We supply dispensing equipment to factories that glue, fill and pot small parts such as badges, switches and sensor housings. We want a floor-standing, vision-guided glue dispensing machine to sell under our own name, 120 a year.

1. Two work areas side by side, each at least 250 × 300 mm, with every point in reach of the nozzle. Parts lie loose, in any position, and are up to 60 mm tall.
2. The machine finds the parts itself and places glue within 0.2 mm of the intended spot.
3. The head moves across the work areas at 700 mm/s or more and carries 2 kg of valve and attachments.
4. Fluid at up to 6 bar, with at least 80 ml on board. An operator changes the supply without tools.
5. The operator sits. The work surface is 650 to 850 mm above the floor. The front edge bears 250 N from leaning arms, at any point. Keyboard (350 × 135 mm) and mouse stow away.
6. It takes our standard monitor: 500 × 300 × 40 mm, 2.6 kg, VESA 100 threads.
7. At most 1,450 mm wide, 1,800 deep and 2,000 high, so that it passes our customers' doors. At most 600 kg, and it rolls to its place.
8. One 220 V, 10 A single-phase outlet, about 700 W in normal work. Shop air at 6 bar.
9. An emergency stop on the operator's side stops all motion and shuts off the glue. The back often faces an aisle: people there may see the moving axes but not reach them.
10. Indoor factory air, with glue drips and threads about. Wearing parts must be ordinary catalogue items.
11. Works cost of €9,000 at this volume.

Processes and suppliers are open.

---

**What the brief turns into**

Positions run from the cabinet's front face (y, backwards) and its middle (x). I aim for 800 mm/s, reached in 0.1 s, which is 8 m/s². The worst cases are the head at full reach with 2 kg, a runaway into the end stops, and 250 N on one corner of the front ledge.

**1. The parts stand still and an arm comes to them**

- *Moving table:* loose parts slide at about 3 m/s² (friction 0.3), far below 8. It loses.
- *Gantry over the bed:* it needs guides on both sides of the work, among hands and glue, and two motors in step. The extra servo and drive work against the €9,000.
- *Chosen:* the X axis lies behind a wall, and a ram (Y) reaches out through a window with a small Z slide on its nose.

The price is depth. The parked ram ends 1,272 mm back, so the cabinet is 1,300 deep. With the ledge in front and the air filter behind, the machine measures 1,630.

**2. A granite bed carries the axes**

A 940 × 800 × 100 mm granite plate (206 kg) comes flat, with bonded inserts. A steel weldment would need stress relief and large milled seats. At 150 mm thick the stone would add 103 kg and take the estimated 540 kg past 600.

It rests on four shimmed pads. The stone alone puts 505 N on each, 296 mm from the end of its bearer: 150 N m, or about 30 MPa in 50 × 50 × 3 tube at the bolt holes. Granite and two 178 mm consoles fill 1,296 of the 1,300 mm width. The top is at 750.

**3. X and Y share one drive**

| | X | Y |
|---|---|---|
| Moving mass with 2 kg (estimate) | 23 kg | 16 kg |
| Force at 8 m/s² | 184 N | 128 N |
| Torque, 20 mm lead, 90% | 0.65 N m | 0.45 N m |
| Screw's own inertia | 0.23 N m | 0.07 N m |
| Motor, rated | 1.27 N m | 0.64 N m |

The remainder covers friction and the rotors. At 3,000 rpm the screws give 1,000 mm/s. Housing, cap, bearing pair and coupling are the same on both axes, which serves the cost.

X runs on 20 mm rails 230 apart. Even if all 16 kg hung at the ram's front, 558 mm ahead of the screw, the moment would be 88 N m, or 380 N per rail on two blocks. One rail of each axis, or its blocks, bears on a milled shoulder.

Urethane buffers end the travel. Limit sensors make the drive brake just before them. Even if the motor only coasts, a pair at about 360 N/mm absorbs 11.5 J in 8 mm (½ × 360 × 8²) and passes 2.9 kN to the end blocks.

**4. The ram is a channel with its drive inside**

An aluminium section 110 × 78 mm, open below, holds the screw and motor and has the rails under its legs. Its second moment is about 2.0 × 10⁶ mm⁴. At full reach the nozzle is 614 mm ahead of the front blocks, so 2 kg bends the ram 0.013 mm. Milled from solid, a 16.8 kg block would become 7.5 kg, since the legs could not be hollowed. An extrusion die avoids that, and asks for one constant section.

**5. The head must pass under the monitor**

The window ends at 1,060 mm and the monitor begins at 1,091. A Z motor in line above the screw would top out near 1,160. So it hangs beside the screw and drives it by a belt, and the hood ends at 1,047. The 5 mm lead screw could run down by itself, so this motor has a brake.

The stroke is 80 mm. The raised nozzle is 77 above the glass, which leaves 17 over a 60 mm part. A 100 ml barrel rides on the ram, close to the valve, so the hose stays short.

**6. Cameras above, and even light**

Two 12-megapixel cameras and two LED panels sit in a canopy above an opal diffuser. The cameras stand 73 mm ahead of the work areas' middles, so each must see 248 mm back to the rear edge. A 496 mm field over about 4,000 pixels is 0.12 mm per pixel.

**7. Lines that flex**

Eight lines lie side by side in two chains with 40 mm of inside width. With their gaps they take 39.6, so there is no spare lane. The 38 mm radius is 7.6 diameters of the thickest cable.

**8. A ledge to lean on**

250 N at one end, 270 mm out, pulls the upper M6 screw there with 1.0 kN (67.5 N m × 62/(62² + 18²)); a steel M6 rivet nut holds several times that. A 15 mm tube bridges the 488 mm drawer opening: 250 × 488/4 = 30.5 N m, or about 105 of S235's 235 MPa.

**How the pieces are made**

- Frame and tower: S235 tube, sawn and welded, then powder coated.
- Skins, doors and consoles: 1.52 mm sheet, laser-cut and folded or rolled. At 120 a year that avoids press tools, except for the two roof corners. Rivet nuts give thin walls their threads.
- Saddle, housings, head plate, Z bridge and Z carriage: 6061, milled and anodised.
- Guard, button plate and gauge plate: stainless sheet.
- Diffuser and rear pane: laser-cut acrylic, with room to grow round the screws.
- Bought: granite, rails, ball screws, bearings, servos, chains, valve, cameras, computer and switchgear.

**Order of assembly**

1. Weld and coat the frame; fit feet, casters, switchgear and computer.
2. Lower the granite onto its pads and bolt it from below.
3. Fit the X rails, drive housing and saddle, then screw and motor. Tighten the nut's flange with the nut at the fixed bearing; then fit tail block, cable tray and guard.
4. Slide in the ram; add its screw, motor and head plate. Tighten its nut in the same way, through the head plate.
5. Fit the Z drive, barrel bracket, hood, barrel, valve and height sensor.
6. Lower the fitted-out tower and bolt it down; close its back.
7. Add bed strips, glass, consoles, doors, ledge and panels; wire, level and calibrate.

**Service**

- The barrel lifts out after two thumb screws, a quick air coupler and the hose's Luer fitting at the valve.
- The diffuser slides out at the rear, once its four screws and the tower's back are removed.
- The air filter's bowl hangs outside the rear panel.

**Check against the brief**

The model that follows doesn't yet have the changes I call for from here on. The front guard, the knee room, the height sensor's place, the catalogue screws, the vision software and the pricing hold up its release.

- *Work areas:* met. Two glasses of 284 × 350 end at x = ±291. The nozzle covers −300 to 318 between the limit sensors, and all of their depth.
- *60 mm parts:* met, except beside tall parts. Only 13 mm of nozzle stands below the valve's body, so a low spot close beside a tall part is out of reach. How deep do the buyer's spots lie? A longer nozzle takes its extra length from the 17 mm over the parts, and the height sensor must come down by as much. Spots 30 mm down (13 + 17) or deeper stay out of reach, unless the valve also moves up on its bracket and the height sensor gives way to one with a longer stand-off.
- *0.2 mm:* to be tested, as is finding the parts: the vision software isn't in the model yet and has to be written. The 0.2 mm is under two pixels. The cameras hang on the tower, not on the granite, so sway shows in the picture.
- *Speed and 2 kg:* met by calculation, 800 mm/s in X and Y.
- *Fluid:* volume and change are met: 100 ml, swapped by hand. Barrel and valve are rated for 6 bar, and the pressure is met by calculation. Both regulators can be set above 6 bar, so they stand open and lose pressure only while air flows. Even a barrel emptied in one minute draws just 0.1 × 7 = 0.7 l of free air. The pressure display has to confirm it.
- *Seated work:* height and stowing are met: the glass is at 756 mm, and a drawer takes keyboard and mouse. Knee room is tight, 560 mm high and 270 deep. Tall operators' knees don't fit, so the ledge must rise toward the bed, 95 mm above it, and the doors move back. The ledge holds 250 N at its ends; in the middle it also twists between its two posts, which is to be tested. If it gives too much, it needs a stay to the front rail.
- *Monitor:* met, on VESA 100.
- *Size:* met, 1,300 × 1,630 × 1,745 mm.
- *Mass:* 540 kg by estimate, without the front guard; to be confirmed by weighing. It rolls on four casters with the feet screwed up.
- *Supply:* 220 V, 10 A and 6 bar air are met: even at a power factor of 0.6, 700 W draws 5.3 A. The 700 W is an estimate to be tested.
- *Emergency stop:* met. The drives brake and the valve shuts at once; 0.2 s later the torque is cut, and braking from 800 mm/s takes only 0.1 s at 8 m/s². The button is the foremost of its row, 368 mm behind the ledge's front edge. At the row's rear end it would be 240 mm farther away, at 608, and a short operator would have to lean.
- *Rear access:* met. A clear pane closes the back.
- *Glue drips and threads:* to be tested. The guard, wipers on the guide blocks and sealed bearings keep them off, but the window above the guard is open.
- *Catalogue wearing parts:* met for rails, bearings, belt, chains and valve. The ball screws are standard sizes, but their ends are machined to order, which is a miss. They must become catalogue screws with finished ends, and bearing seats and lengths have to be worked out to suit. Such ends usually grow with the screw, so X and Y may lose their common housing and bearings.
- *Cost:* not costed; every part has to be priced against the €9,000 before release. The single ram, folded sheet and extruded ram serve it, and so do shared drives, as far as the catalogue screws allow them.

**Trade-offs I accept, and hazards I don't**

- The front is open and has no light curtain. A hand can meet the moving head, and can reach over the 92 mm guard. This can't stay: clear screens up to the canopy must close the bed's front and both sides, leaving the consoles outside, and the front one must be a door whose switch stops the drives and shuts the valve through a safety relay of its own, with the drives' mains left on, as it opens at every loading. That adds cost and takes some of the ledge's depth, and whether the head stands still before a hand gets in is to be tested. In 0.1 s of braking a hand comes 160 mm (1,600 mm/s, ISO 13855), and farther while switch, relay and drives respond, so a door nearer to the head than that must stay locked until it stands.
- The hood clears the guard by only 4.5 mm, and the barrel's bracket passes the ram's guide blocks by 2, so both need checking at assembly.
- The height sensor has a 30 mm stand-off and sits 30 mm above the nozzle's tip. The tip therefore comes down level with the surface being measured, and can touch parts or glue. The sensor must sit lower, by at most the 17 mm over a 60 mm part.

design.py (build123d, millimetres) builds the pieces and their assembly, and ends with product, the parts list, where each made piece names the folder of its shop programs. Its other words: bodies: what moves as one, the first standing still; joins: how the copies of a body hold; joints: a tree, each at 0 in the pose drawn; stops: copies that meet at the end of a range; couples: gears, screws, belts and cables; cables: drawn only; order: each copy with the way it comes from, and how far; show: about six seconds of the product at work; carries: the load of its use; yearly: how many are made in a year; spec: the ratings, loads, sizes and flows of such a product; drives: what moves each axis; tools: tool points with their payload; unit: two parts of one bought reducer or screw. Part 1 of 5:

FILE: design.py
"""868 vision dispensing machine: a saddle (X) on a granite bed carries a ram (Y) with a valve slide (Z)."""
import math
from collections import defaultdict, namedtuple

from build123d import *


# ---------------------------------------------------------------- stock and standards
SHEET, PLATE, HEAVY, LUG, SLAB, SHOE_T = 1.52, 3.04, 4.76, 6.35, 9.53, 12.7
BEND_R = {SHEET: 1.6, PLATE: 3.2}
NOTCH = 4  # corner relief of folded boxes
SEAM = 0.5  # gap between two legs of a box
PITCH = {3: 0.5, 4: 0.7, 5: 0.8, 6: 1, 12: 1.75, 16: 2}
CLEAR = {3: 3.4, 4: 4.5, 5: 5.5, 6: 6.6, 12: 13.5}
COARSE_M4 = 4.8  # ISO 273 coarse, for long rows of screws
SINK = {3: 6.5, 4: 8, 5: 9.5}
CAP_HEAD = {3: (5.5, 2.5), 4: (7, 3), 5: (8.5, 4), 6: (10, 5), 12: (18, 10)}  # ISO 4762: head, key
BUTTON_HEAD = {3: (5.7, 1.65, 2), 4: (7.6, 2.2, 2.5), 5: (9.5, 2.75, 3)}  # ISO 7380: head, height, key
RivetNut = namedtuple("RivetNut", "hole collar length")
RIVET = {4: RivetNut(6.1, 4, 10), 5: RivetNut(7.1, 4, 11), 6: RivetNut(9.1, 4.5, 13.5)}  # flush rivet nuts, as set
WASHER, WIDE_WASHER = (4.3, 9, 0.8), (4.3, 14, 3)  # ISO 7089, M4; and a thick one that bridges a wide hole
LOCK_WASHER = {4: (4.3, 7, 0.5), 5: (5.3, 9, 0.6), 6: (6.4, 10, 0.7)}  # ribbed safety washers, hidden by the screws' heads
LEAD_IN = 0.5
NIP = 0.4  # a bearing cap bears on the outer rings, even the narrowest of ISO 492, and its flange stays clear; its M4 take 1 N m, its M3 0.4
DOWEL_D, DOWEL_L, DOWEL_PRESS, DOWEL_SLIP = 4, 12, 3.98, 4.02  # ISO 2338 pins and their reamed holes
PANEL_HOLE, PANEL_THREAD, OPERATOR_L = 22.3, 22, 45  # IEC 60947-5-1 operators
LEFT, RIGHT, FRONT, BACK, DOWN, UP = (-1, 0, 0), (1, 0, 0), (0, -1, 0), (0, 1, 0), (0, 0, -1), (0, 0, 1)
SIDES = (-1, 1)
CUT = Mode.SUBTRACT

# ---------------------------------------------------------------- cabinet
WIDTH = 1300
HALF = WIDTH / 2
DEPTH = WIDTH  # houses the parked ram
BED_Z = 750
GRANITE_W, GRANITE_H = 940, 100
GRANITE_D = 800
PAD, PAD_H = 80, 8
DECK_Z = BED_Z - GRANITE_H - PAD_H
FRAME_Z = DECK_Z - SHEET
POST, POST_Z = 75, 46
TUBE, TUBE_WALL, SLEEVE_D = 50, 3, 20
STIFFENER, STIFFENER_WALL = 15, 1.5  # under apron and roof
RAIL_L = WIDTH - 2 * POST
RAIL_INSET, DOOR_ROOM = 4, 27
SILL_Z = 83
RAIL_Z = (SILL_Z + TUBE / 2, FRAME_Z - TUBE / 2)
PANEL_SCREWS = (-510, -170, 170, 510)  # side and rear panels
BEARER_L = WIDTH - 2 * (RAIL_INSET + TUBE)
BEARER_Y, BED_BOLT_X = (170, 630), 300
FOOT_D, FOOT_H, FOOT_STEM, FOOT_AT = 95, 23, (29, 100), (63, 45)  # from the cabinet's corner
CASTER_AT, CASTER_HOLES, CASTER_H, CASTER_WHEEL, CASTER_TRAIL = (90, 160), 50, 72, 50, 22
CASTER_PLATE = (30, 200)
DOOR_Z, DOOR_W, DOOR_H, DOOR_D, DOOR_GAP = 56, 570.5, 501, 20, 3
DOOR_X = (DOOR_GAP + DOOR_W) / 2
PIVOT_X, PIVOT_Y, PIVOT_D, PIVOT_WASHER, PIVOT_PLAY = 560, 10, 6, 1, 0.8
PIVOT_SHOULDER, PIVOT_THREAD = 8, 6
PIVOT_Z = (DOOR_Z - PIVOT_WASHER, DOOR_Z + DOOR_H + PIVOT_PLAY)
DOOR_SWING = 120.7
CATCH_X, CATCH_L, CATCH_STUD = PANEL_SCREWS[1:3], DOOR_ROOM - SHEET, 10
UPPER_CATCH_X, UPPER_CATCH_DROP = 45, 80  # from the upper rail's middle
PULL_L, PULL_W, PULL_END, PULL_CUT = 104, 40, 7, (100.4, 34.4)
PULL_X, PULL_Z = 67, 362
FAN, FAN_T, FAN_HOLES, FAN_AT = 120, 25, 105, [(-400, 180), (400, 420)]  # on the rear panel
ISOLATOR_AT, GLAND_AT, AIR_AT = (150, 495), (150, 140), (-150, 400)
ISOLATOR_HOLES, ISOLATOR_SHAFT, ISOLATOR_L, ISOLATOR_PLATE = 48, 8, 58, 4
AIR_SPIGOT, MAINS_PLUG_SIDE = 14, 34

# ---------------------------------------------------------------- apron, drawer, consoles, bed
APRON_Z, APRON_H, APRON_D, CORNER_R = 655, 95, 270, 90
APRON_BOLT_X, APRON_BOLT_Z, APRON_STIFFENER_X = HALF - POST / 2, (578, 622), (-450, 0, 450)
APRON_BEAM_L, APRON_BEAM_Y = 1100, SHEET + STIFFENER - APRON_D  # a tube behind the front edge, and its rear face
DRAWER_W, DRAWER_H, DRAWER_Z, DRAWER_GAP, DRAWER_TRAVEL = 484, 57, 607, 2, 170
TRAY_W, TRAY_D, TRAY_H = 456, 255, 44
SLIDE_L, SLIDE_T, SLIDE_H, SLIDE_HOLE = 250, 12.7, 35, 105
CONSOLE_W = 178
CONSOLE_X, CONSOLE_Y = HALF - CONSOLE_W / 2, 220
FASCIA_W, FASCIA_L, FASCIA_HOLES = 77, 330, (60, 310)
STAND_H, STAND_LEG, STAND_HOLE = BED_Z - SHEET - DECK_Z, 28, 18
BUTTON_X, STOP_Y, BUTTON_Y = -12, -122, (-66, -10, 46, 118)  # the stop is nearest to the operator
REGULATOR_Y, GAUGE_Y, DISPLAY_Y = -122, -20, 110
GAUGE_CASE, GAUGE_NUT_H, DISPLAY_CASE, CASE_L = 40, 5, 30, 26
GLASS_D, GLASS_T, GLASS_Y = 350, 6, 198
GLASS_W, GLASS_X = 284, 149  # as far out as nozzle and height sensor reach
FENCE_L, FENCE_W, FENCE_H, FENCE_Y, FENCE_HOLES = 770, 16, 10, 14, (-360, -195, 0, 195, 360)
DIVIDER_L, DIVIDER_W, DIVIDER_Y, DIVIDER_HOLES = 420, 12, 233, (-180, 180)
BACK_STOP_L, BACK_STOP_X, BACK_STOP_Y, BACK_STOP_HOLES, STRIP_H = 285, 196, 382, (-110, 110), 8
SPARE_INSERT = (363, 215)  # for a fixture; a screw keeps the glue out

# ---------------------------------------------------------------- tower and canopy
WALL_Y = 480
WINDOW_W, WINDOW_H = 942, 310
SCREEN_W, SCREEN_H, SCREEN_Z = 455, 255, 1247
KEY_SLOT, KEY_SLOT_X = (88, 16), 198
MONITOR_W, MONITOR_H, MONITOR_Z, VESA = 500, 300, 1241, 100  # VESA MIS-D 100
GUARD_L, GUARD_LIP, PILLAR_H, PILLAR_AT = 1040, 22, 90, (438, 13)
GUARD_SCREW_X, GUARD_SCREW_Z = 504, (28, 67)
GUARD_FLOAT, STONE_ROOM = 2, (8, 3)  # each way between guard and wall; beside and above the granite
SOFFIT_Z, EAVE_Z, ROOF_Z, BEVEL_IN, CANOPY_Y = 1551, 1700, 1745, 55, -255
BEVEL = math.degrees(math.atan2(ROOF_Z - EAVE_Z, BEVEL_IN))
BEVEL_L = math.hypot(ROOF_Z - EAVE_Z, BEVEL_IN)
BAND_TOP = EAVE_Z - SHEET * math.cos(math.radians(BEVEL))
CANOPY_D, RIM_W = WALL_Y - CANOPY_Y, 52
ROOF_BOW_Y = (275, 775, 1275)
COVE_R, COVE_END, COVE_W = 150, 12, 40  # the cove stops short of a feather edge
WEB_R, WEB_H, WEB_W, WEB_TURN, WEB_TIP = 205, 136, 100, 31, 26
COLUMN, COLUMN_WALL = 40, 2
RIVET_NUTS = {"Sheet": (4, SHEET), "Column": (4, COLUMN_WALL), "Plate": (4, PLATE), "Rail": (5, TUBE_WALL), "Post": (6, TUBE_WALL)}  # thread, and the wall it is set in
COLUMN_X = HALF - SHEET - COLUMN / 2
COLUMN_Y = (WALL_Y + SHEET + COLUMN / 2, DEPTH - SHEET - COLUMN / 2)
COLUMN_Z = DECK_Z + SHOE_T
SHOE_BOLTS = (75, 105)
DIFFUSER_W, DIFFUSER_T, DIFFUSER_DROP = 1212, 5, 40
DIFFUSER_SCREWS = [(x, 15) for x in (-432, -145, 145, 432)]
LIGHT_TRAY_Z = SOFFIT_Z + SHEET + DIFFUSER_T + DIFFUSER_DROP + SHEET
ARM_Y, ARM_DUCT_D = (-160, DEPTH - SHEET), 20
CAMERA_X, CAMERA_Y, CAMERA, CAMERA_Z, LENS_WINDOW = 197, 125, 29, 13, 48
CAMERA_HOLES = [(x, CAMERA / 2, z) for x in (-10, 10) for z in (22, 45)]
CAMERA_L, C_MOUNT = 42, 25.4  # C-mount lens thread, 1-32 UN
LENS_L, LENS_GLASS_D = 50, 22
CAMERA_OFF = 25  # from the lens's axis to the tie that carries the camera
CAMERA_FOOT = [(-CAMERA_OFF, y, COLUMN / 2) for y in (32, 52)]
LIGHT_Y, LIGHT, LIGHT_HOLES, LIGHT_TRAY, TIE_SCREW_X = 195, (1000, 150, 12), (800, 110), (1120, 580), 535
LIGHT_FLOAT = 1.5  # each way, in the slots at a panel's right end
CAMERA_TIE_SCREWS = [(x, CAMERA_OFF + COLUMN / 2, 0) for x in (-330, 0, 330)]
COLUMN_SCREW_Z = (700, MONITOR_Z - VESA / 2, MONITOR_Z + VESA / 2, 1520)
BACK_WINDOW_W, BACK_WINDOW_Z = 1180, (755, BED_Z + WINDOW_H)  # a clear pane guards the axes from behind
PANE_T, PANE_LAP, PANE_SCREW_X = 5, 24, (-570, -190, 190, 570)
PANE_SLEEVE, PANE_FLANGE, PANE_HOLE = (4.3, 7), (14, 1), 9  # steel sleeves take the screws' force, and the acrylic can grow round them

# ---------------------------------------------------------------- guides, screws and motors, all
Guide = namedtuple("Guide", "w h length pitch bolt sink sink_h block_w block_l block_h gap holes thread")
X_GUIDE = Guide(20, 17.5, 840, 60, 5, 9.5, 8.5, 44, 77.5, 30, 4.6, (32, 36), 6)  # HGR20, HGH20CA
Y_GUIDE = Guide(15, 15, 660, 60, 4, 7.5, 5.3, 34, 61.4, 28, 4.3, (26, 26), 5)  # HGR15, HGH15CA
Z_GUIDE = Guide(9, 6.5, 135, 20, 3, 6, 3.5, 20, 28.9, 10, 2, (15, 10), 3)  # MGN9, MGN9C
BLOCK_SHOULDER, Y_RAIL_SHOULDER, Z_RAIL_SHOULDER = 3, 2.5, (6.5, 1.5)  # one rail of each axis, or its blocks, bears on a milled shoulder
Screw = namedtuple("Screw", "d lead nut_d nut_l flange flats pcd spread hole bolt sink")
X_SCREW = Screw(20, 20, 36, 40, 58, 44, 47, 45, 6.6, 5, 5)  # DIN 69051 flange, counterbored
Y_SCREW = Screw(16, 20, 28, 40, 48, 40, 38, 45, 5.5, 5, 5)  # DIN 69051 flange, counterbored
Z_SCREW = Screw(12, 5, 22, 25, 38, 26, 30, 30, 3.4, 3, 0)
NUT_FLANGE, NUT_FLOAT = 10, 0.6  # the X and Y nuts find their screws' axes before their flanges are tightened
Motor = namedtuple("Motor", "side length pilot pcd bolt flange shaft shaft_l plugs")
X_MOTOR = Motor(60, 120, 50, 70, 5, 7, 14, 30, (87, 99))
Y_MOTOR = Motor(60, 95, 50, 70, 5, 7, 14, 30, (62, 74))
Z_MOTOR = Motor(40, 115, 30, 46, 4, 5, 8, 25, (82, 100))
PLUG_H = 8
B7001, B6000, B6800, B708 = (12, 28, 8), (10, 26, 8), (10, 19, 5), (8, 22, 7)  # bore, outside, width

# The X and Y drives share their pieces. Their z runs along the screw from the housing's face to the motor.
CENTRE_H = 35
HOUSING_W, HOUSING_L, HOUSING_WINDOW, HOUSING_FLOOR = 66, 85, (22, 75), 15
HOUSING_BOLTS = [(x, z) for x in (-24, 24) for z in (32, 56)]
HOUSING_DOWELS = [(0, -CENTRE_H, z) for z in (28, 68)]
HOUSING_EARTH = (-HOUSING_W / 2, HOUSING_FLOOR / 2 - CENTRE_H, 44)
CAP_D, CAP_T, CAP_SPIGOT, CAP_PCD = 48, 5, 2, 38
CAP_STEPS, SHOULDER_D = [(CAP_D, -NIP), (B7001[1] - 0.1, CAP_SPIGOT)], 23
SPACER, SPACER_Z, SPACER_L = (12.2, 16.5), CAP_SPIGOT + 2 * B7001[2], 6
LOCK_NUT, Z_LOCK_NUT = (12, 21, 5.4), (8, 16, 5.3)  # thread, outside, height
STUB_D, STUB_Z = 10, (33, 49)
COUPLING_D, COUPLING_L, COUPLING_Z = 30, 35, 35
COUPLING_SCREWS = [(10.8, 4, z) for z in (6, COUPLING_L - 6)]
NUT_HOUSING_W, NUT_HOUSING_L, NUT_HOUSING_CHIN = 54, 40, 22
NUT_HOUSING_BOLTS, NUT_HOUSING_DOWELS = (28, 24), 42
# A pair of buffers gives 360 N/mm: it takes the 11 J of X at full speed in 8 of the 15 that are clear.
BUFFER_D, BUFFER_L, BUFFER_AT = 12, 25, [(-21, 28), (21, 28)]
BUFFER_REACH = NUT_HOUSING_L / 2 + BUFFER_L
TAIL_T, TAIL_SEAT, TAIL_PRESS = 50, 5, 0.01  # the tail journal is m5
TAIL_FLOAT = 1  # behind a tail bearing, for the screw's length and its growth
TAIL_BOLTS = [(x, z) for x in (-24, 24) for z in (-10, -40)]
TOE_L, TOE_T, TAIL_DOWEL_L = 16, 6, 20  # the block is pinned through its toe once it is on the bearing; the pins stand proud, to be drawn again
TAIL_DOWELS = [(x, -CENTRE_H, -TAIL_T - TOE_L / 2) for x in (-24, 24)]
FLAG_W, FLAG_L, FLAG_HOLES, FLAG_GAP = 8, 32, (19, 27), 7
FLAG_BLADE = (20, 6)
X_LIMIT_LEAD, Y_LIMIT_LEAD = 16, 1  # a beam breaks so far before the buffers, and the drive brakes; those of Y lie outside its stroke
SENSOR_HOLES, SENSOR_BASE = [(-3.5, 8), (3.5, 8)], 4
SENSOR_X = NUT_HOUSING_W / 2 + SHEET / 2

# ---------------------------------------------------------------- strokes, saddle and ram
X_POSE, X_STROKE, Y_STROKE, Y_OVERRUN, Z_STROKE, Z_OVERRUN, NEEDLE_LIFT = -11, 650, 450, 2, 80, 3, 1
X_MIDDLE = 9  # leaves the 25 of ISO 13854 between the barrel and the window's left edge
X_AXIS_Y, X_RAIL_GAUGE, X_BLOCK_PITCH = 652, 230, 80
X_SPAN = X_STROKE + 2 * BUFFER_REACH
Y_SPAN = Y_STROKE + 2 * (Y_OVERRUN + BUFFER_REACH)
SADDLE_Z = BED_Z + X_GUIDE.block_h
SADDLE_W, SADDLE_L, SADDLE_H, SADDLE_FOOT, SADDLE_TOP, TUNNEL_W = 160, 276, 54, 20, (126, 176), 76
TUNNEL_H, SADDLE_LAND = 2 * CENTRE_H - X_GUIDE.block_h, SADDLE_H + BLOCK_SHOULDER
Y_RAIL_GAUGE, Y_BLOCK_PITCH, Y_RAIL_AT = 90, 120, 331
RAM_Y, RAM_Z = 544, SADDLE_Z + SADDLE_H + Y_GUIDE.block_h
RAM_W, RAM_H, RAM_L, RAM_LEG, RAM_ROOF, RAM_WALL = 110, 78, 725, 20, 10, 4
Y_AXIS_Z = RAM_H - RAM_ROOF - CENTRE_H
Y_NUT_Y, Y_NUT_H = RAM_Y + Y_OVERRUN + BUFFER_REACH, Y_AXIS_Z + Y_GUIDE.block_h - BLOCK_SHOULDER
RAM_PORT_Z, RAM_EARTH = (10.5, 70.5), (-38, 578, RAM_H)
RAM_DOWELS = [(x, 0, RAM_H - RAM_ROOF / 2) for x in (-20, 20)]
COVER_Y, COVER_H, COVER_LAP, COVER_TAB, COVER_SCREWS = 58, 18, 14, (112, 545), (150, 520)
COVER_W = RAM_W + 2 * SHEET + 0.4
X_BLOCK_SEAT, Y_BLOCK_SEAT, X_NUT_SEAT, Y_NUT_SEAT = SADDLE_FOOT, 18.5, 47, 26  # screw heads in the saddle

# ---------------------------------------------------------------- head, from the foot of the head plate's face
HEAD_T, HEAD_W, HEAD_Z = 16, 114.4, 846
HEAD_Y = RAM_Y - HEAD_T
RAM_UP = RAM_Z - HEAD_Z
HOOD_W, HOOD_H, HOOD_R, HOOD_Y = 118, 201, 20, (-59, 72)
HOOD_SCREW_Z, HOOD_SLOT = (8, 107, 147), (20, 128)
Z_AXIS, Z_MOTOR_X, Z_RAIL_GAUGE = (-21, -33), 35, 48
Z_RAIL_X = [Z_AXIS[0] + s * Z_RAIL_GAUGE / 2 for s in SIDES]
Z_STOP_H, Z_STOP_W, Z_STOP_D, Z_PAD_H, Z_STOP_SCREWS = 9, 66, 22, 3, (-36, -6)
Z_RAIL_Z, Z_BUFFER = Z_STOP_H + Z_GUIDE.length / 2, (10, 20)
CARRIAGE_Z = Z_STOP_H + Z_PAD_H + Z_STROKE
CARRIAGE_W, CARRIAGE_H, WING_T, BOSS_W, BOSS_D = 70, 30, 9.5, 27, 44
WING_Y = -Z_AXIS[1] - Z_GUIDE.block_h - WING_T  # the wings' front face, from the screw
BRIDGE_Z, BRIDGE_T, BRIDGE_D, MOTOR_SEAT = CARRIAGE_Z + CARRIAGE_H + Z_OVERRUN + Z_BUFFER[1], 20, 55, 7
BRIDGE_SCREWS, BRIDGE_DOWELS, BELT_TAKE_UP = (-50, 5), (-41, -4), (-0.5, 1.5)
HEAD_H, LEAD_WINDOW_Z = BRIDGE_Z + BRIDGE_T, 117
Z_SENSOR_AT, Z_NOTCH_X, Z_FLAG_Y, Z_FLAG_HOLES, Z_FLAG_STEP = (-48, -38, 3), -36.5, -16, (6, 14), 28  # the flag passes through the sensor's fork
Z_CAP_D, Z_CAP_PCD, Z_SPACER, Z_SPACER_L, SHAFT_FLAT = 40, 30, (8.2, 12), 3.5, 0.5
Z_STUB_D, Z_STUB_Z = 6, 9  # the lock nut passes over the pulley's seat
PULLEY_D, PULLEY_L, PULLEY_HUB, BELT_W, BELT_T = 18.6, 15, 7, 6, 1.2  # 2GT, 30 teeth, belt of 172
BELT_Z = Z_STUB_Z + 1.5
VALVE_Y, NOZZLE_Z = -100, -13  # lowered, the bracket stays 25 from the guard
VALVE_W, VALVE_D, VALVE_Z = 36, 24, (13, 59)
VALVE_HOLES = [(x, z) for x in (-12, 12) for z in (20, 52)]
INLET_Z, INLET_L, AIR_PORT_Z, ELBOW_X = 30, 32, 74, -19
NEEDLE_SEAT, PISTON_Z = 16, (77, 85)
BRACKET_T, BRACKET_EDGE, NECK_W, NECK_KEY, NECK_SCREW_Z, NECK_SINK = 14, 18.5, 16, 2, (6.5, 17), 23
SIDE_Y, SIDE_X, SIDE_H = 74, -130, 123
SIDE_ROOM = 2  # between the barrel bracket and the Y block that it passes
SIDE_BOLTS = [(y, z) for y in (75, 100) for z in RAM_PORT_Z]
SIDE_WINDOW = ((-88, -72), (42, 82))
BARREL_D, BARREL_H, BARREL_X, BARREL_OFF, BARREL_PORT, BARREL_COUPLER = 42, 104, -106, 28, 112, (12, 42)
CLIP_W, CLIP_D, CLIP_H, CLIP_Z, CLIP_SCREW = 48, 57, 16, (0, 80), 18
SOLENOID, SOLENOID_AT, SOLENOID_HOLES, SOLENOID_PORTS, SOLENOID_OUT = (20, 30, 76), (-71, 89), (32, 68), (16, 50), 30
PROBE, PROBE_HOLES = (20, 25, 44), [(-8, 4), (8, 38)]  # the case of the height sensor, and of its amplifier
PROBE_AT, AMPLIFIER_AT = (-30, 30), (71, 21)  # from the nozzle's tip; on the ram's side
SENSOR_ARM_SCREWS = [(VALVE_D / 2 + BRACKET_T / 2, z) for z in (28, 44)]
BOARD, BOARD_AT, BOARD_HOLES, BOARD_GAP = (60, 38, 1.6), (-10, 122), (52, 30), 6
BOARD_PLUGS = {"J1": (-10, -12), "J2": (-15, 12), "J3": (-3, 12), "J4": (6, -12), "J5": (11, 12), "J6": (16, -12)}

# ---------------------------------------------------------------- cable chains and switchgear
CHAIN_W, CHAIN_H, CHAIN_INSIDE, CHAIN_R = 54, 20, 40, 38  # cable chain 15 x 40; it bends the high-flex cables at 7.6 diameters
CHAIN_CHEEK, CHAIN_TONGUE, TONGUE_T, TROUGH_W, TROUGH_H = 30, 16, 7, CHAIN_W + 7, 20
AIR_TUBE, EARTH_D, CABLE_D, LANE_GAP = 4, 3, 5, 0.45
LINES = {"earth": EARTH_D, "barrel air": AIR_TUBE, "valve air": AIR_TUBE, "signals": CABLE_D,
         "Z encoder": CABLE_D, "Z power": CABLE_D, "Y power": CABLE_D, "Y encoder": CABLE_D}  # from the inside of each turn
CLAMP_HOLES, CLAMP_H, CLAMP_BITE = 47, 9, 0.3
X_CHAIN_Y, X_CHAIN_ENDS, X_LOOP_X, CHAIN_GUIDE_L, DECK_SLOT_X = 1135, (20, 5), 185, 380, -75  # its ends, on the deck and on the saddle
Y_CHAIN_X, Y_CHAIN_ENDS, Y_LOOP_Y = -98, (218, 551), 860  # its ends, on the saddle and on the ram
CABLE_TRAY_Y, TRAY_EARTH = (-25, 290, 515), (-72, 412)
CABLE_TRAY_DROP = SADDLE_Z + TUNNEL_H + PLATE - DECK_Z - 2 * CHAIN_R
SHELF_Z, SHELF_L, SHELF_SCREWS = SADDLE_Z + TUNNEL_H + PLATE + 2 * CHAIN_R - RAM_Z, 52, [(y, RAM_PORT_Z[1]) for y in (562, 592)]
SPINE_SCREWS = [(y, SADDLE_FOOT / 2) for y in (52, 88, 124)]
GEAR_W, GEAR_H, GEAR_SCREWS = 900, 440, (820, 390)
GEAR_Y, GEAR_Z = BEARER_Y[1] - TUBE / 2 - PLATE, sum(RAIL_Z) / 2
GEAR_ROW, GEAR_WINDOWS = 80, [(x, -80) for x in (-275, 0, 275)]
GEAR_WINDOW, DECK_SLOT = (210, 80, 15), (40, 70, 10)  # width, height, corner radius
GEAR_COVER, GEAR_COVER_SCREWS = (860, 200, 170), (882, 140)
GEAR_EARTHS = [(-245, -20, 90), (-320, 5, -90), (320, 185, 0), (0, -170, -90), (290, 205, 0)]  # x, y, and the way of the lug
PANEL_EARTH, DOOR_EARTH = (320, 140), (470, 11)
FLOOR_EARTHS = [(-420, -540, 180), (420, -540, 0), (0, -130, 90), (500, PANEL_EARTH[0], 0), (-500, -PANEL_EARTH[0], 180)]
EARTH_LUG_T, EARTH_LUG_L, EARTH_LUG_D = 0.8, 15, 4
AIR_D, FORK_STEM, FORK_L, FORK_PORTS = 6, 12, 30, 13
DRIVE, DRIVE_X, DRIVE_HOLE = (42, 160, 150), (200, 280, 360), 87
DIN_L, DIN_X, DIN_HOLES, DIN_H = 580, -130, (-250, 0, 250), 90  # EN 60715 top hat rail, 35 x 7.5
DIN_UNITS = {"Breaker": (-375, 36, 70), "Mains filter": (-325, 45, 75), "Terminal block": (-268, 62, 45), "Power supply": (-200, 63, 114),
             "Fuse block": (-146, 43, 70), "Light controller": (-100, 45, 80), "Safety relay": (-55, 22.5, 110), "Contactor": (-10, 45, 85),
             "Terminal board": (78, 110, 45), "Brake relay": (148, 16, 80)}  # x, width, depth
COMPUTER, COMPUTER_AT, COMPUTER_HOLES = (330, 300, 130), (-280, 290), (280, 250)
DUCT_D, TOWER_DUCT, CONSOLE_DUCT_Y = 50, (540, 560), 250

# ---------------------------------------------------------------- datums
BED = Pos(0, 0, BED_Z)
WALL = Pos(0, WALL_Y, BED_Z)
SOFFIT = Pos(0, WALL_Y, SOFFIT_Z)
LIGHTS = Pos(0, CAMERA_Y, LIGHT_TRAY_Z)
APRON = Pos(0, 0, APRON_Z)
DRAWER = Pos(0, -APRON_D, DRAWER_Z)
GEAR = Pos(0, GEAR_Y, GEAR_Z) * Rot(90, 0, 0)
SADDLE = Pos(X_POSE, X_AXIS_Y, SADDLE_Z)
RAM = Pos(X_POSE, RAM_Y, RAM_Z)
HEAD = Pos(X_POSE, HEAD_Y, HEAD_Z)
X_DRIVE = Location(Plane((X_MIDDLE + X_SPAN / 2, X_AXIS_Y, BED_Z + CENTRE_H), x_dir=BACK, z_dir=RIGHT))
Y_DRIVE = RAM * Location(Plane((0, Y_SPAN, Y_AXIS_Z), x_dir=RIGHT, z_dir=BACK))
X_NUT = X_DRIVE * Pos(0, 0, X_POSE - X_MIDDLE - X_SPAN / 2)
TAIL = X_DRIVE * Pos(0, 0, -X_SPAN)
Y_NUT = Y_DRIVE * Pos(0, 0, Y_NUT_Y - RAM_Y - Y_SPAN)
Z_DRIVE = HEAD * Pos(*Z_AXIS, HEAD_H + NIP)
Z_SERVO = HEAD * Pos(Z_MOTOR_X, Z_AXIS[1], HEAD_H - MOTOR_SEAT)
CARRIAGE = HEAD * Pos(*Z_AXIS, CARRIAGE_Z)
VALVE = HEAD * Pos(0, VALVE_Y, NOZZLE_Z)
HEIGHT_SENSOR = VALVE * Pos(BRACKET_EDGE - PROBE[0], *PROBE_AT)
AMPLIFIER = RAM * Pos(RAM_W / 2, *AMPLIFIER_AT)
CABLE_TRAY = SADDLE * Pos(0, 0, TUNNEL_H)
# A chain's end has its origin under the last pivot, and the lines leave it along y.
X_CHAIN = [Pos(X_CHAIN_ENDS[0], X_CHAIN_Y, DECK_Z) * Rot(0, 0, 90), Pos(X_POSE + X_CHAIN_ENDS[1], X_CHAIN_Y, DECK_Z + 2 * CHAIN_R) * Rot(0, 0, 90)]
Y_CHAIN = [CABLE_TRAY * Pos(Y_CHAIN_X, Y_CHAIN_ENDS[0], PLATE), RAM * Pos(Y_CHAIN_X, Y_CHAIN_ENDS[1], SHELF_Z)]
PANELS = [Pos(0, HALF, DOOR_Z) * Rot(0, 0, turn) * Pos(0, RAIL_INSET - HALF) * Rot(90, 0, 0) for turn in (90, 180, 270)]
REAR = PANELS[1]
FLOOR = Pos(0, HALF, SILL_Z - SHEET)
CAMERAS = [LIGHTS * Pos(s * CAMERA_X, 0) * Rot(0, 0, -90) for s in SIDES]
CAMERA_TIE = LIGHTS * Pos(0, CAMERA_OFF + COLUMN / 2, COLUMN / 2)
GEAR_LUGS = [GEAR * Pos(x, y) * Rot(0, 0, way) for x, y, way in GEAR_EARTHS]
FLOOR_LUGS = [FLOOR * Pos(x, y, SHEET) * Rot(0, 0, way) for x, y, way in FLOOR_EARTHS]
PANEL_LUGS = [panel * Location(Plane((*PANEL_EARTH, 0), x_dir=BACK, z_dir=DOWN)) for panel in PANELS]
DOOR_LUGS = [Pos(s * DOOR_EARTH[0], DOOR_EARTH[1], DOOR_Z + SHEET) * Rot(0, 0, 90 - 90 * s) for s in SIDES]
HOUSING_LUG = X_DRIVE * Location(Plane(HOUSING_EARTH, x_dir=UP, z_dir=LEFT))
TOWER_LUG = Location(Plane((COLUMN_X, COLUMN_Y[0] + COLUMN / 2, COLUMN_SCREW_Z[0]), x_dir=LEFT, z_dir=BACK))
TRAY_LUG = CABLE_TRAY * Pos(*TRAY_EARTH, PLATE - CABLE_TRAY_DROP) * Rot(0, 0, 90)
RAM_LUG = RAM * Pos(*RAM_EARTH) * Rot(0, 0, 90)
SECOND_LUG = Pos(0, 0, EARTH_LUG_T) * Rot(0, 0, 180)
AIR_OUTLET = REAR * Pos(*AIR_AT, SHEET - AIR_SPIGOT)
MAINS_PLUG = Pos(-GLAND_AT[0], DEPTH + 120, MAINS_PLUG_SIDE / 2)
VALVE_BOARD = HEAD * Pos(BOARD_AT[0], HEAD_T + BOARD_GAP, BOARD_AT[1]) * Rot(90, 180, 0)


# ================================================================ patterns and features
def about(size, middle=0):
    return middle - size / 2, middle + size / 2


def grid(dx, dy, z=0, at=(0, 0)):
    return [(at[0] + x, at[1] + y, z) for x in about(dx) for y in about(dy)]


def ring(pcd, z=0, angles=(45, 135, 225, 315), at=(0, 0)):
    return [(at[0] + pcd / 2 * math.cos(math.radians(a)), at[1] + pcd / 2 * math.sin(math.radians(a)), z) for a in angles]


def nut_bolts(screw, z, turn=0):
    return ring(screw.pcd, z, [turn + a + s * screw.spread for a in (0, 180) for s in SIDES])


def rail_holes(guide):
    count = math.ceil(guide.length / guide.pitch)
    return [(k - (count - 1) / 2) * guide.pitch for k in range(count)]


def seen(frame, points):
    """Points of a frame, in the coordinates that the frame stands in."""
    return [tuple((frame * Pos(*p)).position) for p in points]


def facing(at, way):
    return Location(Plane(at, z_dir=way))


def block(x, y, z, mode=Mode.ADD):
    with Locations((min(x), min(y), min(z))):
        Box(abs(x[1] - x[0]), abs(y[1] - y[0]), abs(z[1] - z[0]), align=Align.MIN, mode=mode)


def rod(d, at, way, length, mode=Mode.ADD):
    with Locations(facing(at, way)):
        Cylinder(d / 2, length, align=(Align.CENTER, Align.CENTER, Align.MIN), mode=mode)


def pad(plane, w, h, r, amount, at=((0, 0),), mode=Mode.ADD):
    """Rounded rectangles on a plane, extruded."""
    with BuildSketch(plane) as outline:
        with Locations(*at):
            RectangleRounded(w, h, r)
    extrude(outline.sketch, amount, dir=plane.z_dir, mode=mode)


def prism(plane, corners, amount, mode=Mode.ADD):
    with BuildSketch(plane) as outline:
        Polygon(*corners, align=None)
    extrude(outline.sketch, amount, dir=plane.z_dir, mode=mode)


def hexagon(flats, z, height, mode=Mode.ADD):
    with BuildSketch(Plane.XY.offset(z)) as outline:
        RegularPolygon(flats / 2, 6, major_radius=False)
    extrude(outline.sketch, height, mode=mode)


def spun(corners, mode=Mode.ADD):
    """A half section of (radius, z) corners, revolved about z."""
    with BuildSketch(Plane.XZ) as section:
        Polygon(*corners, align=None)
    revolve(section.sketch, Axis.Z, mode=mode)


def stepped(start, *steps, mode=Mode.ADD):
    """A shaft along z: from start, each step is (diameter, where it ends)."""
    corners, z = [(0, start)], start
    for d, end in steps:
        corners += [(d / 2, z), (d / 2, end)]
        z = end
    spun([*corners, (0, z)], mode)


def holes(d, places, way, depth):
    with Locations(*[facing(p, way) for p in places]):
        Cylinder(d / 2, depth, align=(Align.CENTER, Align.CENTER, Align.MIN), mode=CUT)


def tapped(m, places, way, depth):
    """Blind threads, with the tap drill four pitches deeper."""
    holes(m, places, way, depth)
    holes(m - PITCH[m], places, way, depth + 4 * PITCH[m])


def counterbored(m, places, way, sink, depth):
    holes(CLEAR[m], places, way, depth)
    holes(SINK[m], places, way, sink)


def seat(d, at, way, depth):
    """A bored seat with its lead-in."""
    holes(d, [at], way, depth)
    with Locations(facing(at, way)):
        Cone(d / 2 + LEAD_IN, d / 2, LEAD_IN, align=(Align.CENTER, Align.CENTER, Align.MIN), mode=CUT)


def dowel_holes(d, places, way):
    """The pin bottoms in its press hole, and has room in the other."""
    holes(d, places, way, DOWEL_L / 2 + (d == DOWEL_SLIP))


def sleeve(bore, outside, length):
    with BuildPart() as bush:
        spun([(bore / 2, 0), (outside / 2, 0), (outside / 2, length), (bore / 2, length)])
    return bush.part


def setback(t, angle=90):
    return (BEND_R[t] + t) * math.tan(math.radians(angle / 2))


def bend_section(plane, height, t, angle):
    """A bend and its leg. The sheet comes along x to its outer corner at the origin, and the leg turns toward y."""
    outer, back = BEND_R[t] + t, setback(t, angle)
    centre, leg = Vector(-back, outer), Vector(height - back, 0).rotate(Axis.Z, angle)
    outside, inside = ([centre + Vector(0, -r).rotate(Axis.Z, a) for a in (0, angle / 2, angle)] for r in (outer, outer - t))
    with BuildSketch(plane) as section:
        with BuildLine():
            ThreePointArc(*outside)
            Polyline(outside[2], outside[2] + leg, inside[2] + leg, inside[2])
            ThreePointArc(*inside)
            Line(inside[0], outside[0])
        make_face()
    return section.sketch


def flange(middle, length, out, up, height, t=SHEET, angle=90, ears=0):
    """Folds a sheet's edge. middle lies on the outer corner line; out leaves the sheet, up is where the leg goes; ears widen the leg."""
    plane = Plane(middle, x_dir=out, z_dir=Vector(out).cross(Vector(up)))
    with Locations(plane.location):
        Box(setback(t, angle), t, length, align=(Align.MAX, Align.MIN, Align.CENTER), mode=CUT)
    extrude(bend_section(plane, height, t, angle), length / 2, both=True)
    if ears:
        with Locations(plane.location * Pos(0, NOTCH, 0)):
            Box(t, height - NOTCH, length + 2 * ears, align=(Align.MAX, Align.MIN, Align.CENTER))


def tube(plane, side, wall, length):
    """EN 10219 square hollow section."""
    pad(plane, side, side, 2 * wall, length)
    pad(plane, side - 2 * wall, side - 2 * wall, wall, length, mode=CUT)


def nose(depth, inset, z, amount, mode=Mode.ADD):
    """The plan of apron and canopy: from y = 0 forward, with two round corners."""
    with BuildSketch(Plane.XY.offset(z)) as plan:
        Rectangle(WIDTH - 2 * inset, depth - inset, align=(Align.CENTER, Align.MAX))
        fillet(plan.vertices().group_by(Axis.Y)[0], CORNER_R - inset)
    extrude(plan.sketch, amount, dir=UP, mode=mode)


def cove_cheek():
    """The spandrel between wall and canopy, in the y-z plane; their corner is the origin."""
    reach, tip = COVE_R * (1 - math.sin(math.radians(COVE_END))), COVE_R * (1 - math.cos(math.radians(COVE_END)))
    with BuildSketch(Plane.YZ) as cheek:
        Polygon((0, 0), (-reach, 0), (-reach, -tip), (-tip, -reach), (0, -reach), align=None)
        with Locations((-COVE_R, -COVE_R)):
            Circle(COVE_R, mode=CUT)
    extrude(cheek.sketch, SHEET / 2, both=True)


def sensor_places(drive, span, limit_lead):
    """The two limit sensors of a screw axis, on the face that carries its housing."""
    inset = BUFFER_REACH + limit_lead - FLAG_BLADE[0] / 2
    ends = ((-inset, RIGHT), (inset - span, LEFT))
    return [drive * Location(Plane((SENSOR_X, -CENTRE_H, z), x_dir=across, z_dir=BACK)) for z, across in ends]


def drive_holes(datum, drive, limits):
    """Where the housing (M5) and the sensors (M3) of a screw axis are screwed to the piece at datum."""
    local = datum.inverse() * drive
    sensors = [p for place in limits for p in seen(datum.inverse() * place, SENSOR_HOLES)]
    return seen(local, [(x, -CENTRE_H, z) for x, z in HOUSING_BOLTS]), sensors


def lane(line):
    """How far a line lies from the middle of the chains, toward the outside of their turns."""
    widths = [d + LANE_GAP for d in LINES.values()]
    k = list(LINES).index(line)
    return sum(widths[:k]) + widths[k] / 2 - sum(widths) / 2


def clamp_holes(z=0):
    """Of a chain's end, in its own frame."""
    return [(x, CHAIN_CHEEK + CHAIN_TONGUE / 2, z) for x in about(CLAMP_HOLES)]


X_LIMITS, Y_LIMITS = sensor_places(X_DRIVE, X_SPAN, X_LIMIT_LEAD), sensor_places(Y_DRIVE, Y_SPAN, Y_LIMIT_LEAD)
X_RAIL_Y = about(X_RAIL_GAUGE, X_AXIS_Y)
X_BLOCK_BOLTS = [p[:2] for at in grid(X_BLOCK_PITCH, X_RAIL_GAUGE) for p in grid(*X_GUIDE.holes[::-1], at=at)]
Y_BLOCK_BOLTS = [p[:2] for at in grid(Y_RAIL_GAUGE, Y_BLOCK_PITCH) for p in grid(*Y_GUIDE.holes, at=at)]
Z_BLOCK_BOLTS = [p[:2] for x in about(Z_RAIL_GAUGE) for p in grid(*Z_GUIDE.holes, at=(x, CARRIAGE_H / 2))]
RAM_PORTS = [(x, z) for x in about(Y_RAIL_GAUGE) for z in RAM_PORT_Z]
Z_SENSOR = Location(Plane(Z_SENSOR_AT, x_dir=RIGHT, z_dir=FRONT))  # in a notch of the bridge
FENCE_SCREWS = [(x, FENCE_Y) for x in FENCE_HOLES]
STRIP_SCREWS = [(0, DIVIDER_Y + y) for y in DIVIDER_HOLES] + [(s * BACK_STOP_X + x, BACK_STOP_Y) for s in SIDES for x in BACK_STOP_HOLES]
SPARE_INSERTS = [(s * SPARE_INSERT[0], SPARE_INSERT[1]) for s in SIDES]
FASCIA_SCREWS = [(x, y) for x in about(FASCIA_HOLES[0]) for y in (0, *about(FASCIA_HOLES[1]))]
PANE_SCREWS = [(x, 0, z - DECK_Z + s * PANE_LAP / 2) for x in PANE_SCREW_X for s, z in zip(SIDES, BACK_WINDOW_Z)]
PILLARS = [(s * PILLAR_AT[0], WALL_Y + SHEET + PILLAR_AT[1]) for s in SIDES]
GUARD_SCREWS = [(s * GUARD_SCREW_X, 0, z) for s in SIDES for z in GUARD_SCREW_Z]
DRIVE_SCREWS = [(x, GEAR_ROW + s * DRIVE_HOLE) for x in DRIVE_X for s in SIDES]
DIN_SCREWS = [(DIN_X + x, GEAR_ROW) for x in DIN_HOLES]
GEAR_COVER_HOLES = [p[:2] for p in grid(*GEAR_COVER_SCREWS, at=(0, GEAR_ROW))]
BED_BOLTS = [(s * BED_BOLT_X, y) for s in SIDES for y in BEARER_Y]
TOWER_BOLT_Y = [COLUMN_Y[0] + y for y in SHOE_BOLTS] + [COLUMN_Y[1] - y for y in SHOE_BOLTS]
BED_INSERTS = {  # thread: places on the granite's top
    3: drive_holes(BED, X_DRIVE, X_LIMITS)[1],
    4: [(*p, 0) for p in FENCE_SCREWS + STRIP_SCREWS + SPARE_INSERTS + PILLARS],
    5: [(x, y, 0) for y in X_RAIL_Y for x in rail_holes(X_GUIDE)] + drive_holes(BED, X_DRIVE, X_LIMITS)[0]
    + seen(BED.inverse() * TAIL, [(x, -CENTRE_H, z) for x, z in TAIL_BOLTS])}
INSERT_DEPTH, BED_BOLT_DEPTH = 14, 26


# ================================================================ cabinet frame
def make_rear_post():
    with BuildPart() as post:
        tube(Plane.XY, POST, TUBE_WALL, FRAME_Z - POST_Z - SLAB)
    return post.part


def make_front_post():
    with BuildPart() as post:
        add(make_rear_post())
        holes(RIVET[6].hole, [(0, -POST / 2, z - POST_Z - SLAB) for z in APRON_BOLT_Z], BACK, TUBE_WALL)
    return post.part


def make_frame_rail():
    with BuildPart() as rail:
        tube(Plane.YZ.offset(-RAIL_L / 2), TUBE, TUBE_WALL, RAIL_L)
        holes(RIVET[5].hole, [(x, -TUBE / 2, 0) for x in PANEL_SCREWS], BACK, TUBE_WALL)
    return rail.part


def make_tower_rail():
    """The upper side rail, through which the tower is bolted."""
    with BuildPart() as rail:
        add(make_frame_rail())
        holes(SLEEVE_D, [(y - HALF, HALF - RAIL_INSET - TUBE / 2 - COLUMN_X, TUBE / 2) for y in TOWER_BOLT_Y], DOWN, TUBE)
    return rail.part


def make_bearer():
    with BuildPart() as bearer:
        tube(Plane.YZ.offset(-BEARER_L / 2), TUBE, TUBE_WALL, BEARER_L)
        holes(SLEEVE_D, [(s * BED_BOLT_X, 0, TUBE / 2) for s in SIDES], DOWN, TUBE)
    return bearer.part


def make_crush_sleeve():
    """Welded through a tube where a bolt passes."""
    return sleeve(SLEEVE_D - 2 * TUBE_WALL, SLEEVE_D, TUBE)


def make_bed_strut():
    """Stands between two bearers under the X axis, and carries the gear plate."""
    length = RAIL_Z[1] - RAIL_Z[0] - TUBE
    with BuildPart() as strut:
        tube(Plane.XY.offset(-length / 2), TUBE, TUBE_WALL, length)
        holes(RIVET[5].hole, [(0, -TUBE / 2, z) for z in about(GEAR_SCREWS[1])], BACK, TUBE_WALL)
    return strut.part


def make_foot_plate():
    """Closes a post and takes the foot. The origin is the cabinet's corner."""
    with BuildPart() as plate:
        pad(Plane.XY.offset(-SLAB / 2), POST, POST, 2 * TUBE_WALL, SLAB, [(POST / 2, POST / 2)])
        rod(46, (*FOOT_AT, -SLAB / 2), UP, SLAB)
        holes(16, [(*FOOT_AT, SLAB / 2)], DOWN, SLAB)
    return plate.part


def make_caster_plate():
    with BuildPart() as plate:
        block(CASTER_PLATE, CASTER_PLATE, about(SLAB))
        pad(Plane.XY.offset(-SLAB / 2), 2 * POST + 2, 2 * POST + 2, 6, SLAB, mode=CUT)
        holes(6, grid(CASTER_HOLES, CASTER_HOLES, SLAB / 2, CASTER_AT), DOWN, SLAB)
    return plate.part


def make_pivot_lug():
    reach = HALF - POST - PIVOT_X
    with BuildPart() as lug:
        rod(16, (0, 0, -LUG / 2), UP, LUG)
        block((0, reach), about(16), about(LUG))
        holes(5, [(0, 0, LUG / 2)], DOWN, LUG)
    return lug.part


def make_floor():
    side, notch = WIDTH - 2 * CASTER_PLATE[0], 2 * CASTER_PLATE[1] + 2
    with BuildPart() as floor:
        block(about(side), about(side), (0, SHEET))
        for x, y, _ in grid(WIDTH, DEPTH):
            block(about(notch, x), about(notch, y), (0, SHEET), CUT)
        holes(CLEAR[4], grid(*COMPUTER_HOLES, at=(COMPUTER_AT[0], COMPUTER_AT[1] - HALF)) + [(x, y, 0) for x, y, _ in FLOOR_EARTHS], UP, SHEET)
    return floor.part


def make_deck():
    with BuildPart() as deck:
        pad(Plane.XY, WIDTH, DEPTH, 2 * TUBE_WALL, SHEET, [(0, HALF)])
        pad(Plane.XY, 800, 340, 20, SHEET, [(0, sum(BEARER_Y) / 2)], CUT)
        pad(Plane.XY, *DECK_SLOT, SHEET, [(DECK_SLOT_X, X_CHAIN_Y)], CUT)
        holes(CLEAR[12], [(*p, 0) for p in BED_BOLTS], UP, SHEET)
        holes(CLEAR[12], [(s * COLUMN_X, y, 0) for s in SIDES for y in TOWER_BOLT_Y], UP, SHEET)
        holes(DUCT_D, [(s * TOWER_DUCT[0], y, 0) for s in SIDES for y in (CONSOLE_DUCT_Y, TOWER_DUCT[1])], UP, SHEET)
        holes(RIVET[4].hole, seen(Pos(0, 0, -DECK_Z) * X_CHAIN[0], clamp_holes()), UP, SHEET)
    return deck.part


def make_chain_guide():
    """Two of them make the X chain's trough on the deck. The face toward the chain is y = 0."""
    with BuildPart() as guide:
        block(about(CHAIN_GUIDE_L), (0, TROUGH_H), (0, SHEET))
        flange((0, 0, 0), CHAIN_GUIDE_L, FRONT, UP, TROUGH_H)
    return guide.part


def make_console_stand():
    with BuildPart() as stand:
        block(about(FASCIA_W), (0, PLATE), (0, STAND_H))
        flange((0, 0, STAND_H), FASCIA_W, UP, BACK, STAND_LEG, PLATE)
        flange((0, PLATE, 0), FASCIA_W, DOWN, FRONT, STAND_LEG, PLATE)
        holes(RIVET[4].hole, [(x, STAND_HOLE, STAND_H) for x in about(FASCIA_HOLES[0])], DOWN, PLATE)
    return stand.part


def make_side_panel():
    """Lies in x-y with its inner face on z = 0 and its lower edge on y = 0."""
    width, height = RAIL_L - 4, FRAME_Z - DOOR_Z
    leg, middle = RAIL_Z[1] - RAIL_Z[0] - TUBE - 10, sum(RAIL_Z) / 2 - DOOR_Z
    with BuildPart() as panel:
        pad(Plane.XY, width - 2 * NOTCH, height, 2, SHEET, [(0, height / 2)])
        block(about(width), about(leg, middle), (0, SHEET))
        for s in SIDES:
            flange((s * width / 2, middle, SHEET), leg, (s, 0, 0), DOWN, 18)
        holes(CLEAR[5], [(x, z - DOOR_Z, 0) for x in PANEL_SCREWS for z in RAIL_Z], UP, SHEET)
        holes(CLEAR[4], [(*PANEL_EARTH, 0)], UP, SHEET)
    return panel.part


def make_rear_panel():
    with BuildPart() as panel:
        add(make_side_panel())
        with BuildSketch():
            with Locations(*FAN_AT):
                with GridLocations(0, 9, 1, 11):
                    SlotOverall(92, 5)
        extrude(amount=SHEET, mode=CUT)
        holes(CLEAR[4], [p for at in FAN_AT for p in grid(FAN_HOLES, FAN_HOLES, at=at)], UP, SHEET)
        holes(CLEAR[4], [(x, AIR_AT[1], 0) for x in about(30, AIR_AT[0])] + grid(ISOLATOR_HOLES, ISOLATOR_HOLES, at=ISOLATOR_AT), UP, SHEET)
        for d, at in ((ISOLATOR_SHAFT + 2, ISOLATOR_AT), (16.3, GLAND_AT), (14, AIR_AT)):
            holes(d, [(*at, 0)], UP, SHEET)
    return panel.part


def make_right_door():
    """The origin is the middle of the face."""
    with BuildPart() as door:
        block(about(DOOR_W), (0, SHEET), about(DOOR_H - 2 * NOTCH))
        block(about(DOOR_W - 2 * NOTCH), (0, SHEET), about(DOOR_H))
        for s in SIDES:
            flange((s * DOOR_W / 2, 0, 0), DOOR_H - 2 * NOTCH, (s, 0, 0), BACK, DOOR_D)
            flange((0, 0, s * DOOR_H / 2), DOOR_W - 2 * NOTCH, (0, 0, s), BACK, DOOR_D)
        block(about(PULL_CUT[1], PULL_X - DOOR_X), (0, SHEET), about(PULL_CUT[0], PULL_Z - DOOR_Z - DOOR_H / 2), CUT)
        holes(PIVOT_D + 0.3, [(PIVOT_X - DOOR_X, PIVOT_Y, -DOOR_H / 2)], UP, DOOR_H)
        holes(CLEAR[4], [(DOOR_EARTH[0] - DOOR_X, DOOR_EARTH[1], -DOOR_H / 2)], UP, SHEET)
    return door.part


def make_pivot_pad():
    """Welded into a door's corner. The origin is on the pivot."""
    with BuildPart() as plate:
        block((-52, 8), (setback(SHEET) - PIVOT_Y, DOOR_D - PIVOT_Y - 1), about(PLATE))
        holes(PIVOT_D + 0.3, [(0, 0, PLATE / 2)], DOWN, PLATE)
    return plate.part


def make_left_door():
    with BuildPart() as door:
        add(make_right_door())
        mirror(about=Plane.YZ, mode=Mode.REPLACE)
    return door.part

def make_catch_bar():
    """Hangs from the upper front rail, and carries a catch for each door's top. The origin is on the rail's face."""
    edge = 14
    half = [(CATCH_X[1] + edge, edge), (CATCH_X[1] + edge, -edge), (UPPER_CATCH_X + edge, -UPPER_CATCH_DROP - edge)]
    with BuildPart() as bar:
        with BuildSketch(Plane.XZ) as outline:
            Polygon(*[(-x, z) for x, z in half], *half[::-1], align=None)
            fillet(outline.vertices(), 6)
        extrude(amount=HEAVY, dir=FRONT)
        holes(CLEAR[5], [(x, 0, 0) for x in CATCH_X], FRONT, HEAVY)
        holes(5, [(s * UPPER_CATCH_X, 0, -UPPER_CATCH_DROP) for s in SIDES], FRONT, HEAVY)
    return bar.part


# ================================================================ apron, drawer, consoles, bed
def make_apron_top():
    with BuildPart() as top:
        nose(APRON_D, SHEET, -SHEET, SHEET)
        flange((0, 0, 0), WIDTH - 2 * SHEET, BACK, DOWN, APRON_H)
        holes(CLEAR[6], [(s * APRON_BOLT_X, 0, z - APRON_Z) for s in SIDES for z in APRON_BOLT_Z], FRONT, SHEET)
    return top.part


def make_apron_band():
    with BuildPart() as band:
        nose(APRON_D, 0, -APRON_H, APRON_H)
        nose(APRON_D, SHEET, -APRON_H, APRON_H, CUT)
        pad(Plane.XZ.offset(APRON_D), DRAWER_W + 2 * DRAWER_GAP, DRAWER_H + 2 * DRAWER_GAP, 4, -SHEET, [(0, DRAWER_Z - APRON_Z)], CUT)
    return band.part


def make_apron_mount():
    """Takes the apron's bolts to its band."""
    with BuildPart() as plate:
        block(about(POST - 2 * SHEET), (-LUG, 0), (-APRON_H, -NOTCH))
        holes(CLEAR[6], [(0, 0, z - APRON_Z) for z in APRON_BOLT_Z], FRONT, LUG)
    return plate.part


def make_apron_stiffener():
    with BuildPart() as stiffener:
        tube(Plane.XZ.offset(NOTCH), STIFFENER, STIFFENER_WALL, -APRON_BEAM_Y - NOTCH)
    return stiffener.part


def make_apron_beam():
    """Bridges the drawer's opening."""
    with BuildPart() as beam:
        tube(Plane.YZ.offset(-APRON_BEAM_L / 2), STIFFENER, STIFFENER_WALL, APRON_BEAM_L)
    return beam.part


def make_apron_rib():
    length = -2 * APRON_BEAM_Y - APRON_D
    with BuildPart() as rib:
        block((0, SHEET), about(length), (SHEET + 5 - APRON_H, 0))
        flange((0, 0, 0), length, UP, RIGHT, 20)
        holes(CLEAR[4], [(0, s * SLIDE_HOLE, DRAWER_Z - APRON_Z + SHEET) for s in SIDES], RIGHT, SHEET)
    return rib.part


def make_drawer_front():
    with BuildPart() as front:
        pad(Plane.XZ, DRAWER_W, DRAWER_H, 2, -SHEET)
        block(about(PULL_CUT[0]), (0, SHEET), about(PULL_CUT[1]), CUT)
    return front.part


def make_drawer_tray():
    floor, side = -TRAY_H / 2, (SHEET, TRAY_D - NOTCH)
    with BuildPart() as tray:
        block(about(TRAY_W), side, (floor, floor + SHEET))
        block(about(TRAY_W - 2 * NOTCH), (SHEET, TRAY_D), (floor, floor + SHEET))
        flange((0, TRAY_D, floor), TRAY_W - 2 * NOTCH, BACK, UP, TRAY_H)
        for s in SIDES:
            flange((s * TRAY_W / 2, sum(side) / 2, floor), side[1] - side[0], (s, 0, 0), UP, TRAY_H)
        holes(CLEAR[4], [(-TRAY_W / 2, APRON_D / 2 + s * SLIDE_HOLE, 0) for s in SIDES], RIGHT, TRAY_W)
    return tray.part


def make_console():
    """The origin is the middle of the top's front edge."""
    height, side = BED_Z - DECK_Z, (NOTCH, WALL_Y - SEAM)
    with BuildPart() as console:
        block(about(CONSOLE_W), side, (-SHEET, 0))
        block(about(CONSOLE_W - 2 * NOTCH), (0, side[1]), (-SHEET, 0))
        flange((0, 0, 0), CONSOLE_W - 2 * NOTCH, FRONT, DOWN, height, ears=NOTCH)
        for s in SIDES:
            flange((s * CONSOLE_W / 2, sum(side) / 2, 0), side[1] - side[0], (s, 0, 0), DOWN, height)
            block((s * CONSOLE_W / 2, s * (CONSOLE_W / 2 - SHEET)), (SHEET + SEAM, NOTCH), (-height, -NOTCH))
        pad(Plane.XY, 60, 280, 5, -SHEET, [(0, CONSOLE_Y)], CUT)
        pad(Plane.XY, 10.4, 10.4, 4, -SHEET, [(x, CONSOLE_Y) for x in about(FASCIA_HOLES[0])])  # ears for the middle screws
        holes(CLEAR[4], grid(*FASCIA_HOLES, at=(0, CONSOLE_Y)), DOWN, SHEET)
        holes(RIVET[4].hole, [(x, CONSOLE_Y, 0) for x in about(FASCIA_HOLES[0])], DOWN, SHEET)
    return console.part


def fascia(x, operators):
    with BuildPart() as plate:
        pad(Plane.XY, FASCIA_W, FASCIA_L, 4, SHEET)
        holes(CLEAR[4], [(*p, 0) for p in FASCIA_SCREWS], UP, SHEET)
        holes(PANEL_HOLE, [(x, y, 0) for y in operators], UP, SHEET)
    return plate.part


def make_button_plate():
    return fascia(BUTTON_X, (STOP_Y, *BUTTON_Y))


def make_gauge_plate():
    with BuildPart() as plate:
        add(fascia(0, [REGULATOR_Y]))
        holes(GAUGE_CASE + 0.5, [(0, GAUGE_Y, 0)], UP, SHEET)
        pad(Plane.XY, DISPLAY_CASE + 1, DISPLAY_CASE + 1, 1, SHEET, [(0, DISPLAY_Y)], CUT)
    return plate.part


def make_bed_pad():
    """Each is shimmed to the granite before its bolt is tightened; the shims are left out"""
    with BuildPart() as bar:
        block(about(PAD), about(TUBE), (0, PAD_H))
        holes(CLEAR[12], [(0, 0, 0)], UP, PAD_H)
    return bar.part


def strip(length, width, height, screws, hole=CLEAR[4]):
    with BuildPart() as bar:
        block(about(length), about(width), (0, height))
        holes(hole, [(x, 0, 0) for x in screws], UP, height)
    return bar.part


def make_fence():
    return strip(FENCE_L, FENCE_W, FENCE_H, FENCE_HOLES, COARSE_M4)


def make_divider():
    return strip(DIVIDER_L, DIVIDER_W, STRIP_H, DIVIDER_HOLES)


def make_back_stop():
    return strip(BACK_STOP_L, FENCE_W, STRIP_H, BACK_STOP_HOLES)


def make_guard():
    """Stands on the granite; wide holes and slots let it follow the tower's wall."""
    top = PILLAR_H + SHEET
    with BuildPart() as guard:
        block(about(GUARD_L), (0, SHEET), (5, top))
        flange((0, 0, top), GUARD_L, UP, BACK, GUARD_LIP)
        holes(4 + 2 * GUARD_FLOAT, GUARD_SCREWS, BACK, SHEET)
        with BuildSketch(Plane.XY.offset(top)):
            with Locations(*[(s * PILLAR_AT[0], PILLAR_AT[1]) for s in SIDES]):
                SlotCenterToCenter(2 * GUARD_FLOAT, CLEAR[4], rotation=90)
        extrude(amount=-SHEET, mode=CUT)
    return guard.part


# ================================================================ tower and canopy
def make_shoe():
    with BuildPart() as shoe:
        block(about(COLUMN), (-COLUMN / 2, SHOE_BOLTS[1] + COLUMN / 2), (0, SHOE_T))
        holes(12, [(0, y, 0) for y in SHOE_BOLTS], UP, SHOE_T)
    return shoe.part


def make_column():
    with BuildPart() as column:
        tube(Plane.XY, COLUMN, COLUMN_WALL, LIGHT_TRAY_Z - COLUMN - COLUMN_Z)
        holes(RIVET[4].hole, [(0, COLUMN / 2, z - COLUMN_Z) for z in COLUMN_SCREW_Z], FRONT, COLUMN_WALL)
    return column.part


def make_canopy_arm():
    with BuildPart() as arm:
        tube(Plane.ZX, COLUMN, COLUMN_WALL, ARM_Y[1] - ARM_Y[0])
        holes(ARM_DUCT_D, [(0, TOWER_DUCT[1] - ARM_Y[0], COLUMN / 2)], DOWN, COLUMN)  # takes the leads past the diffuser's way out
    return arm.part
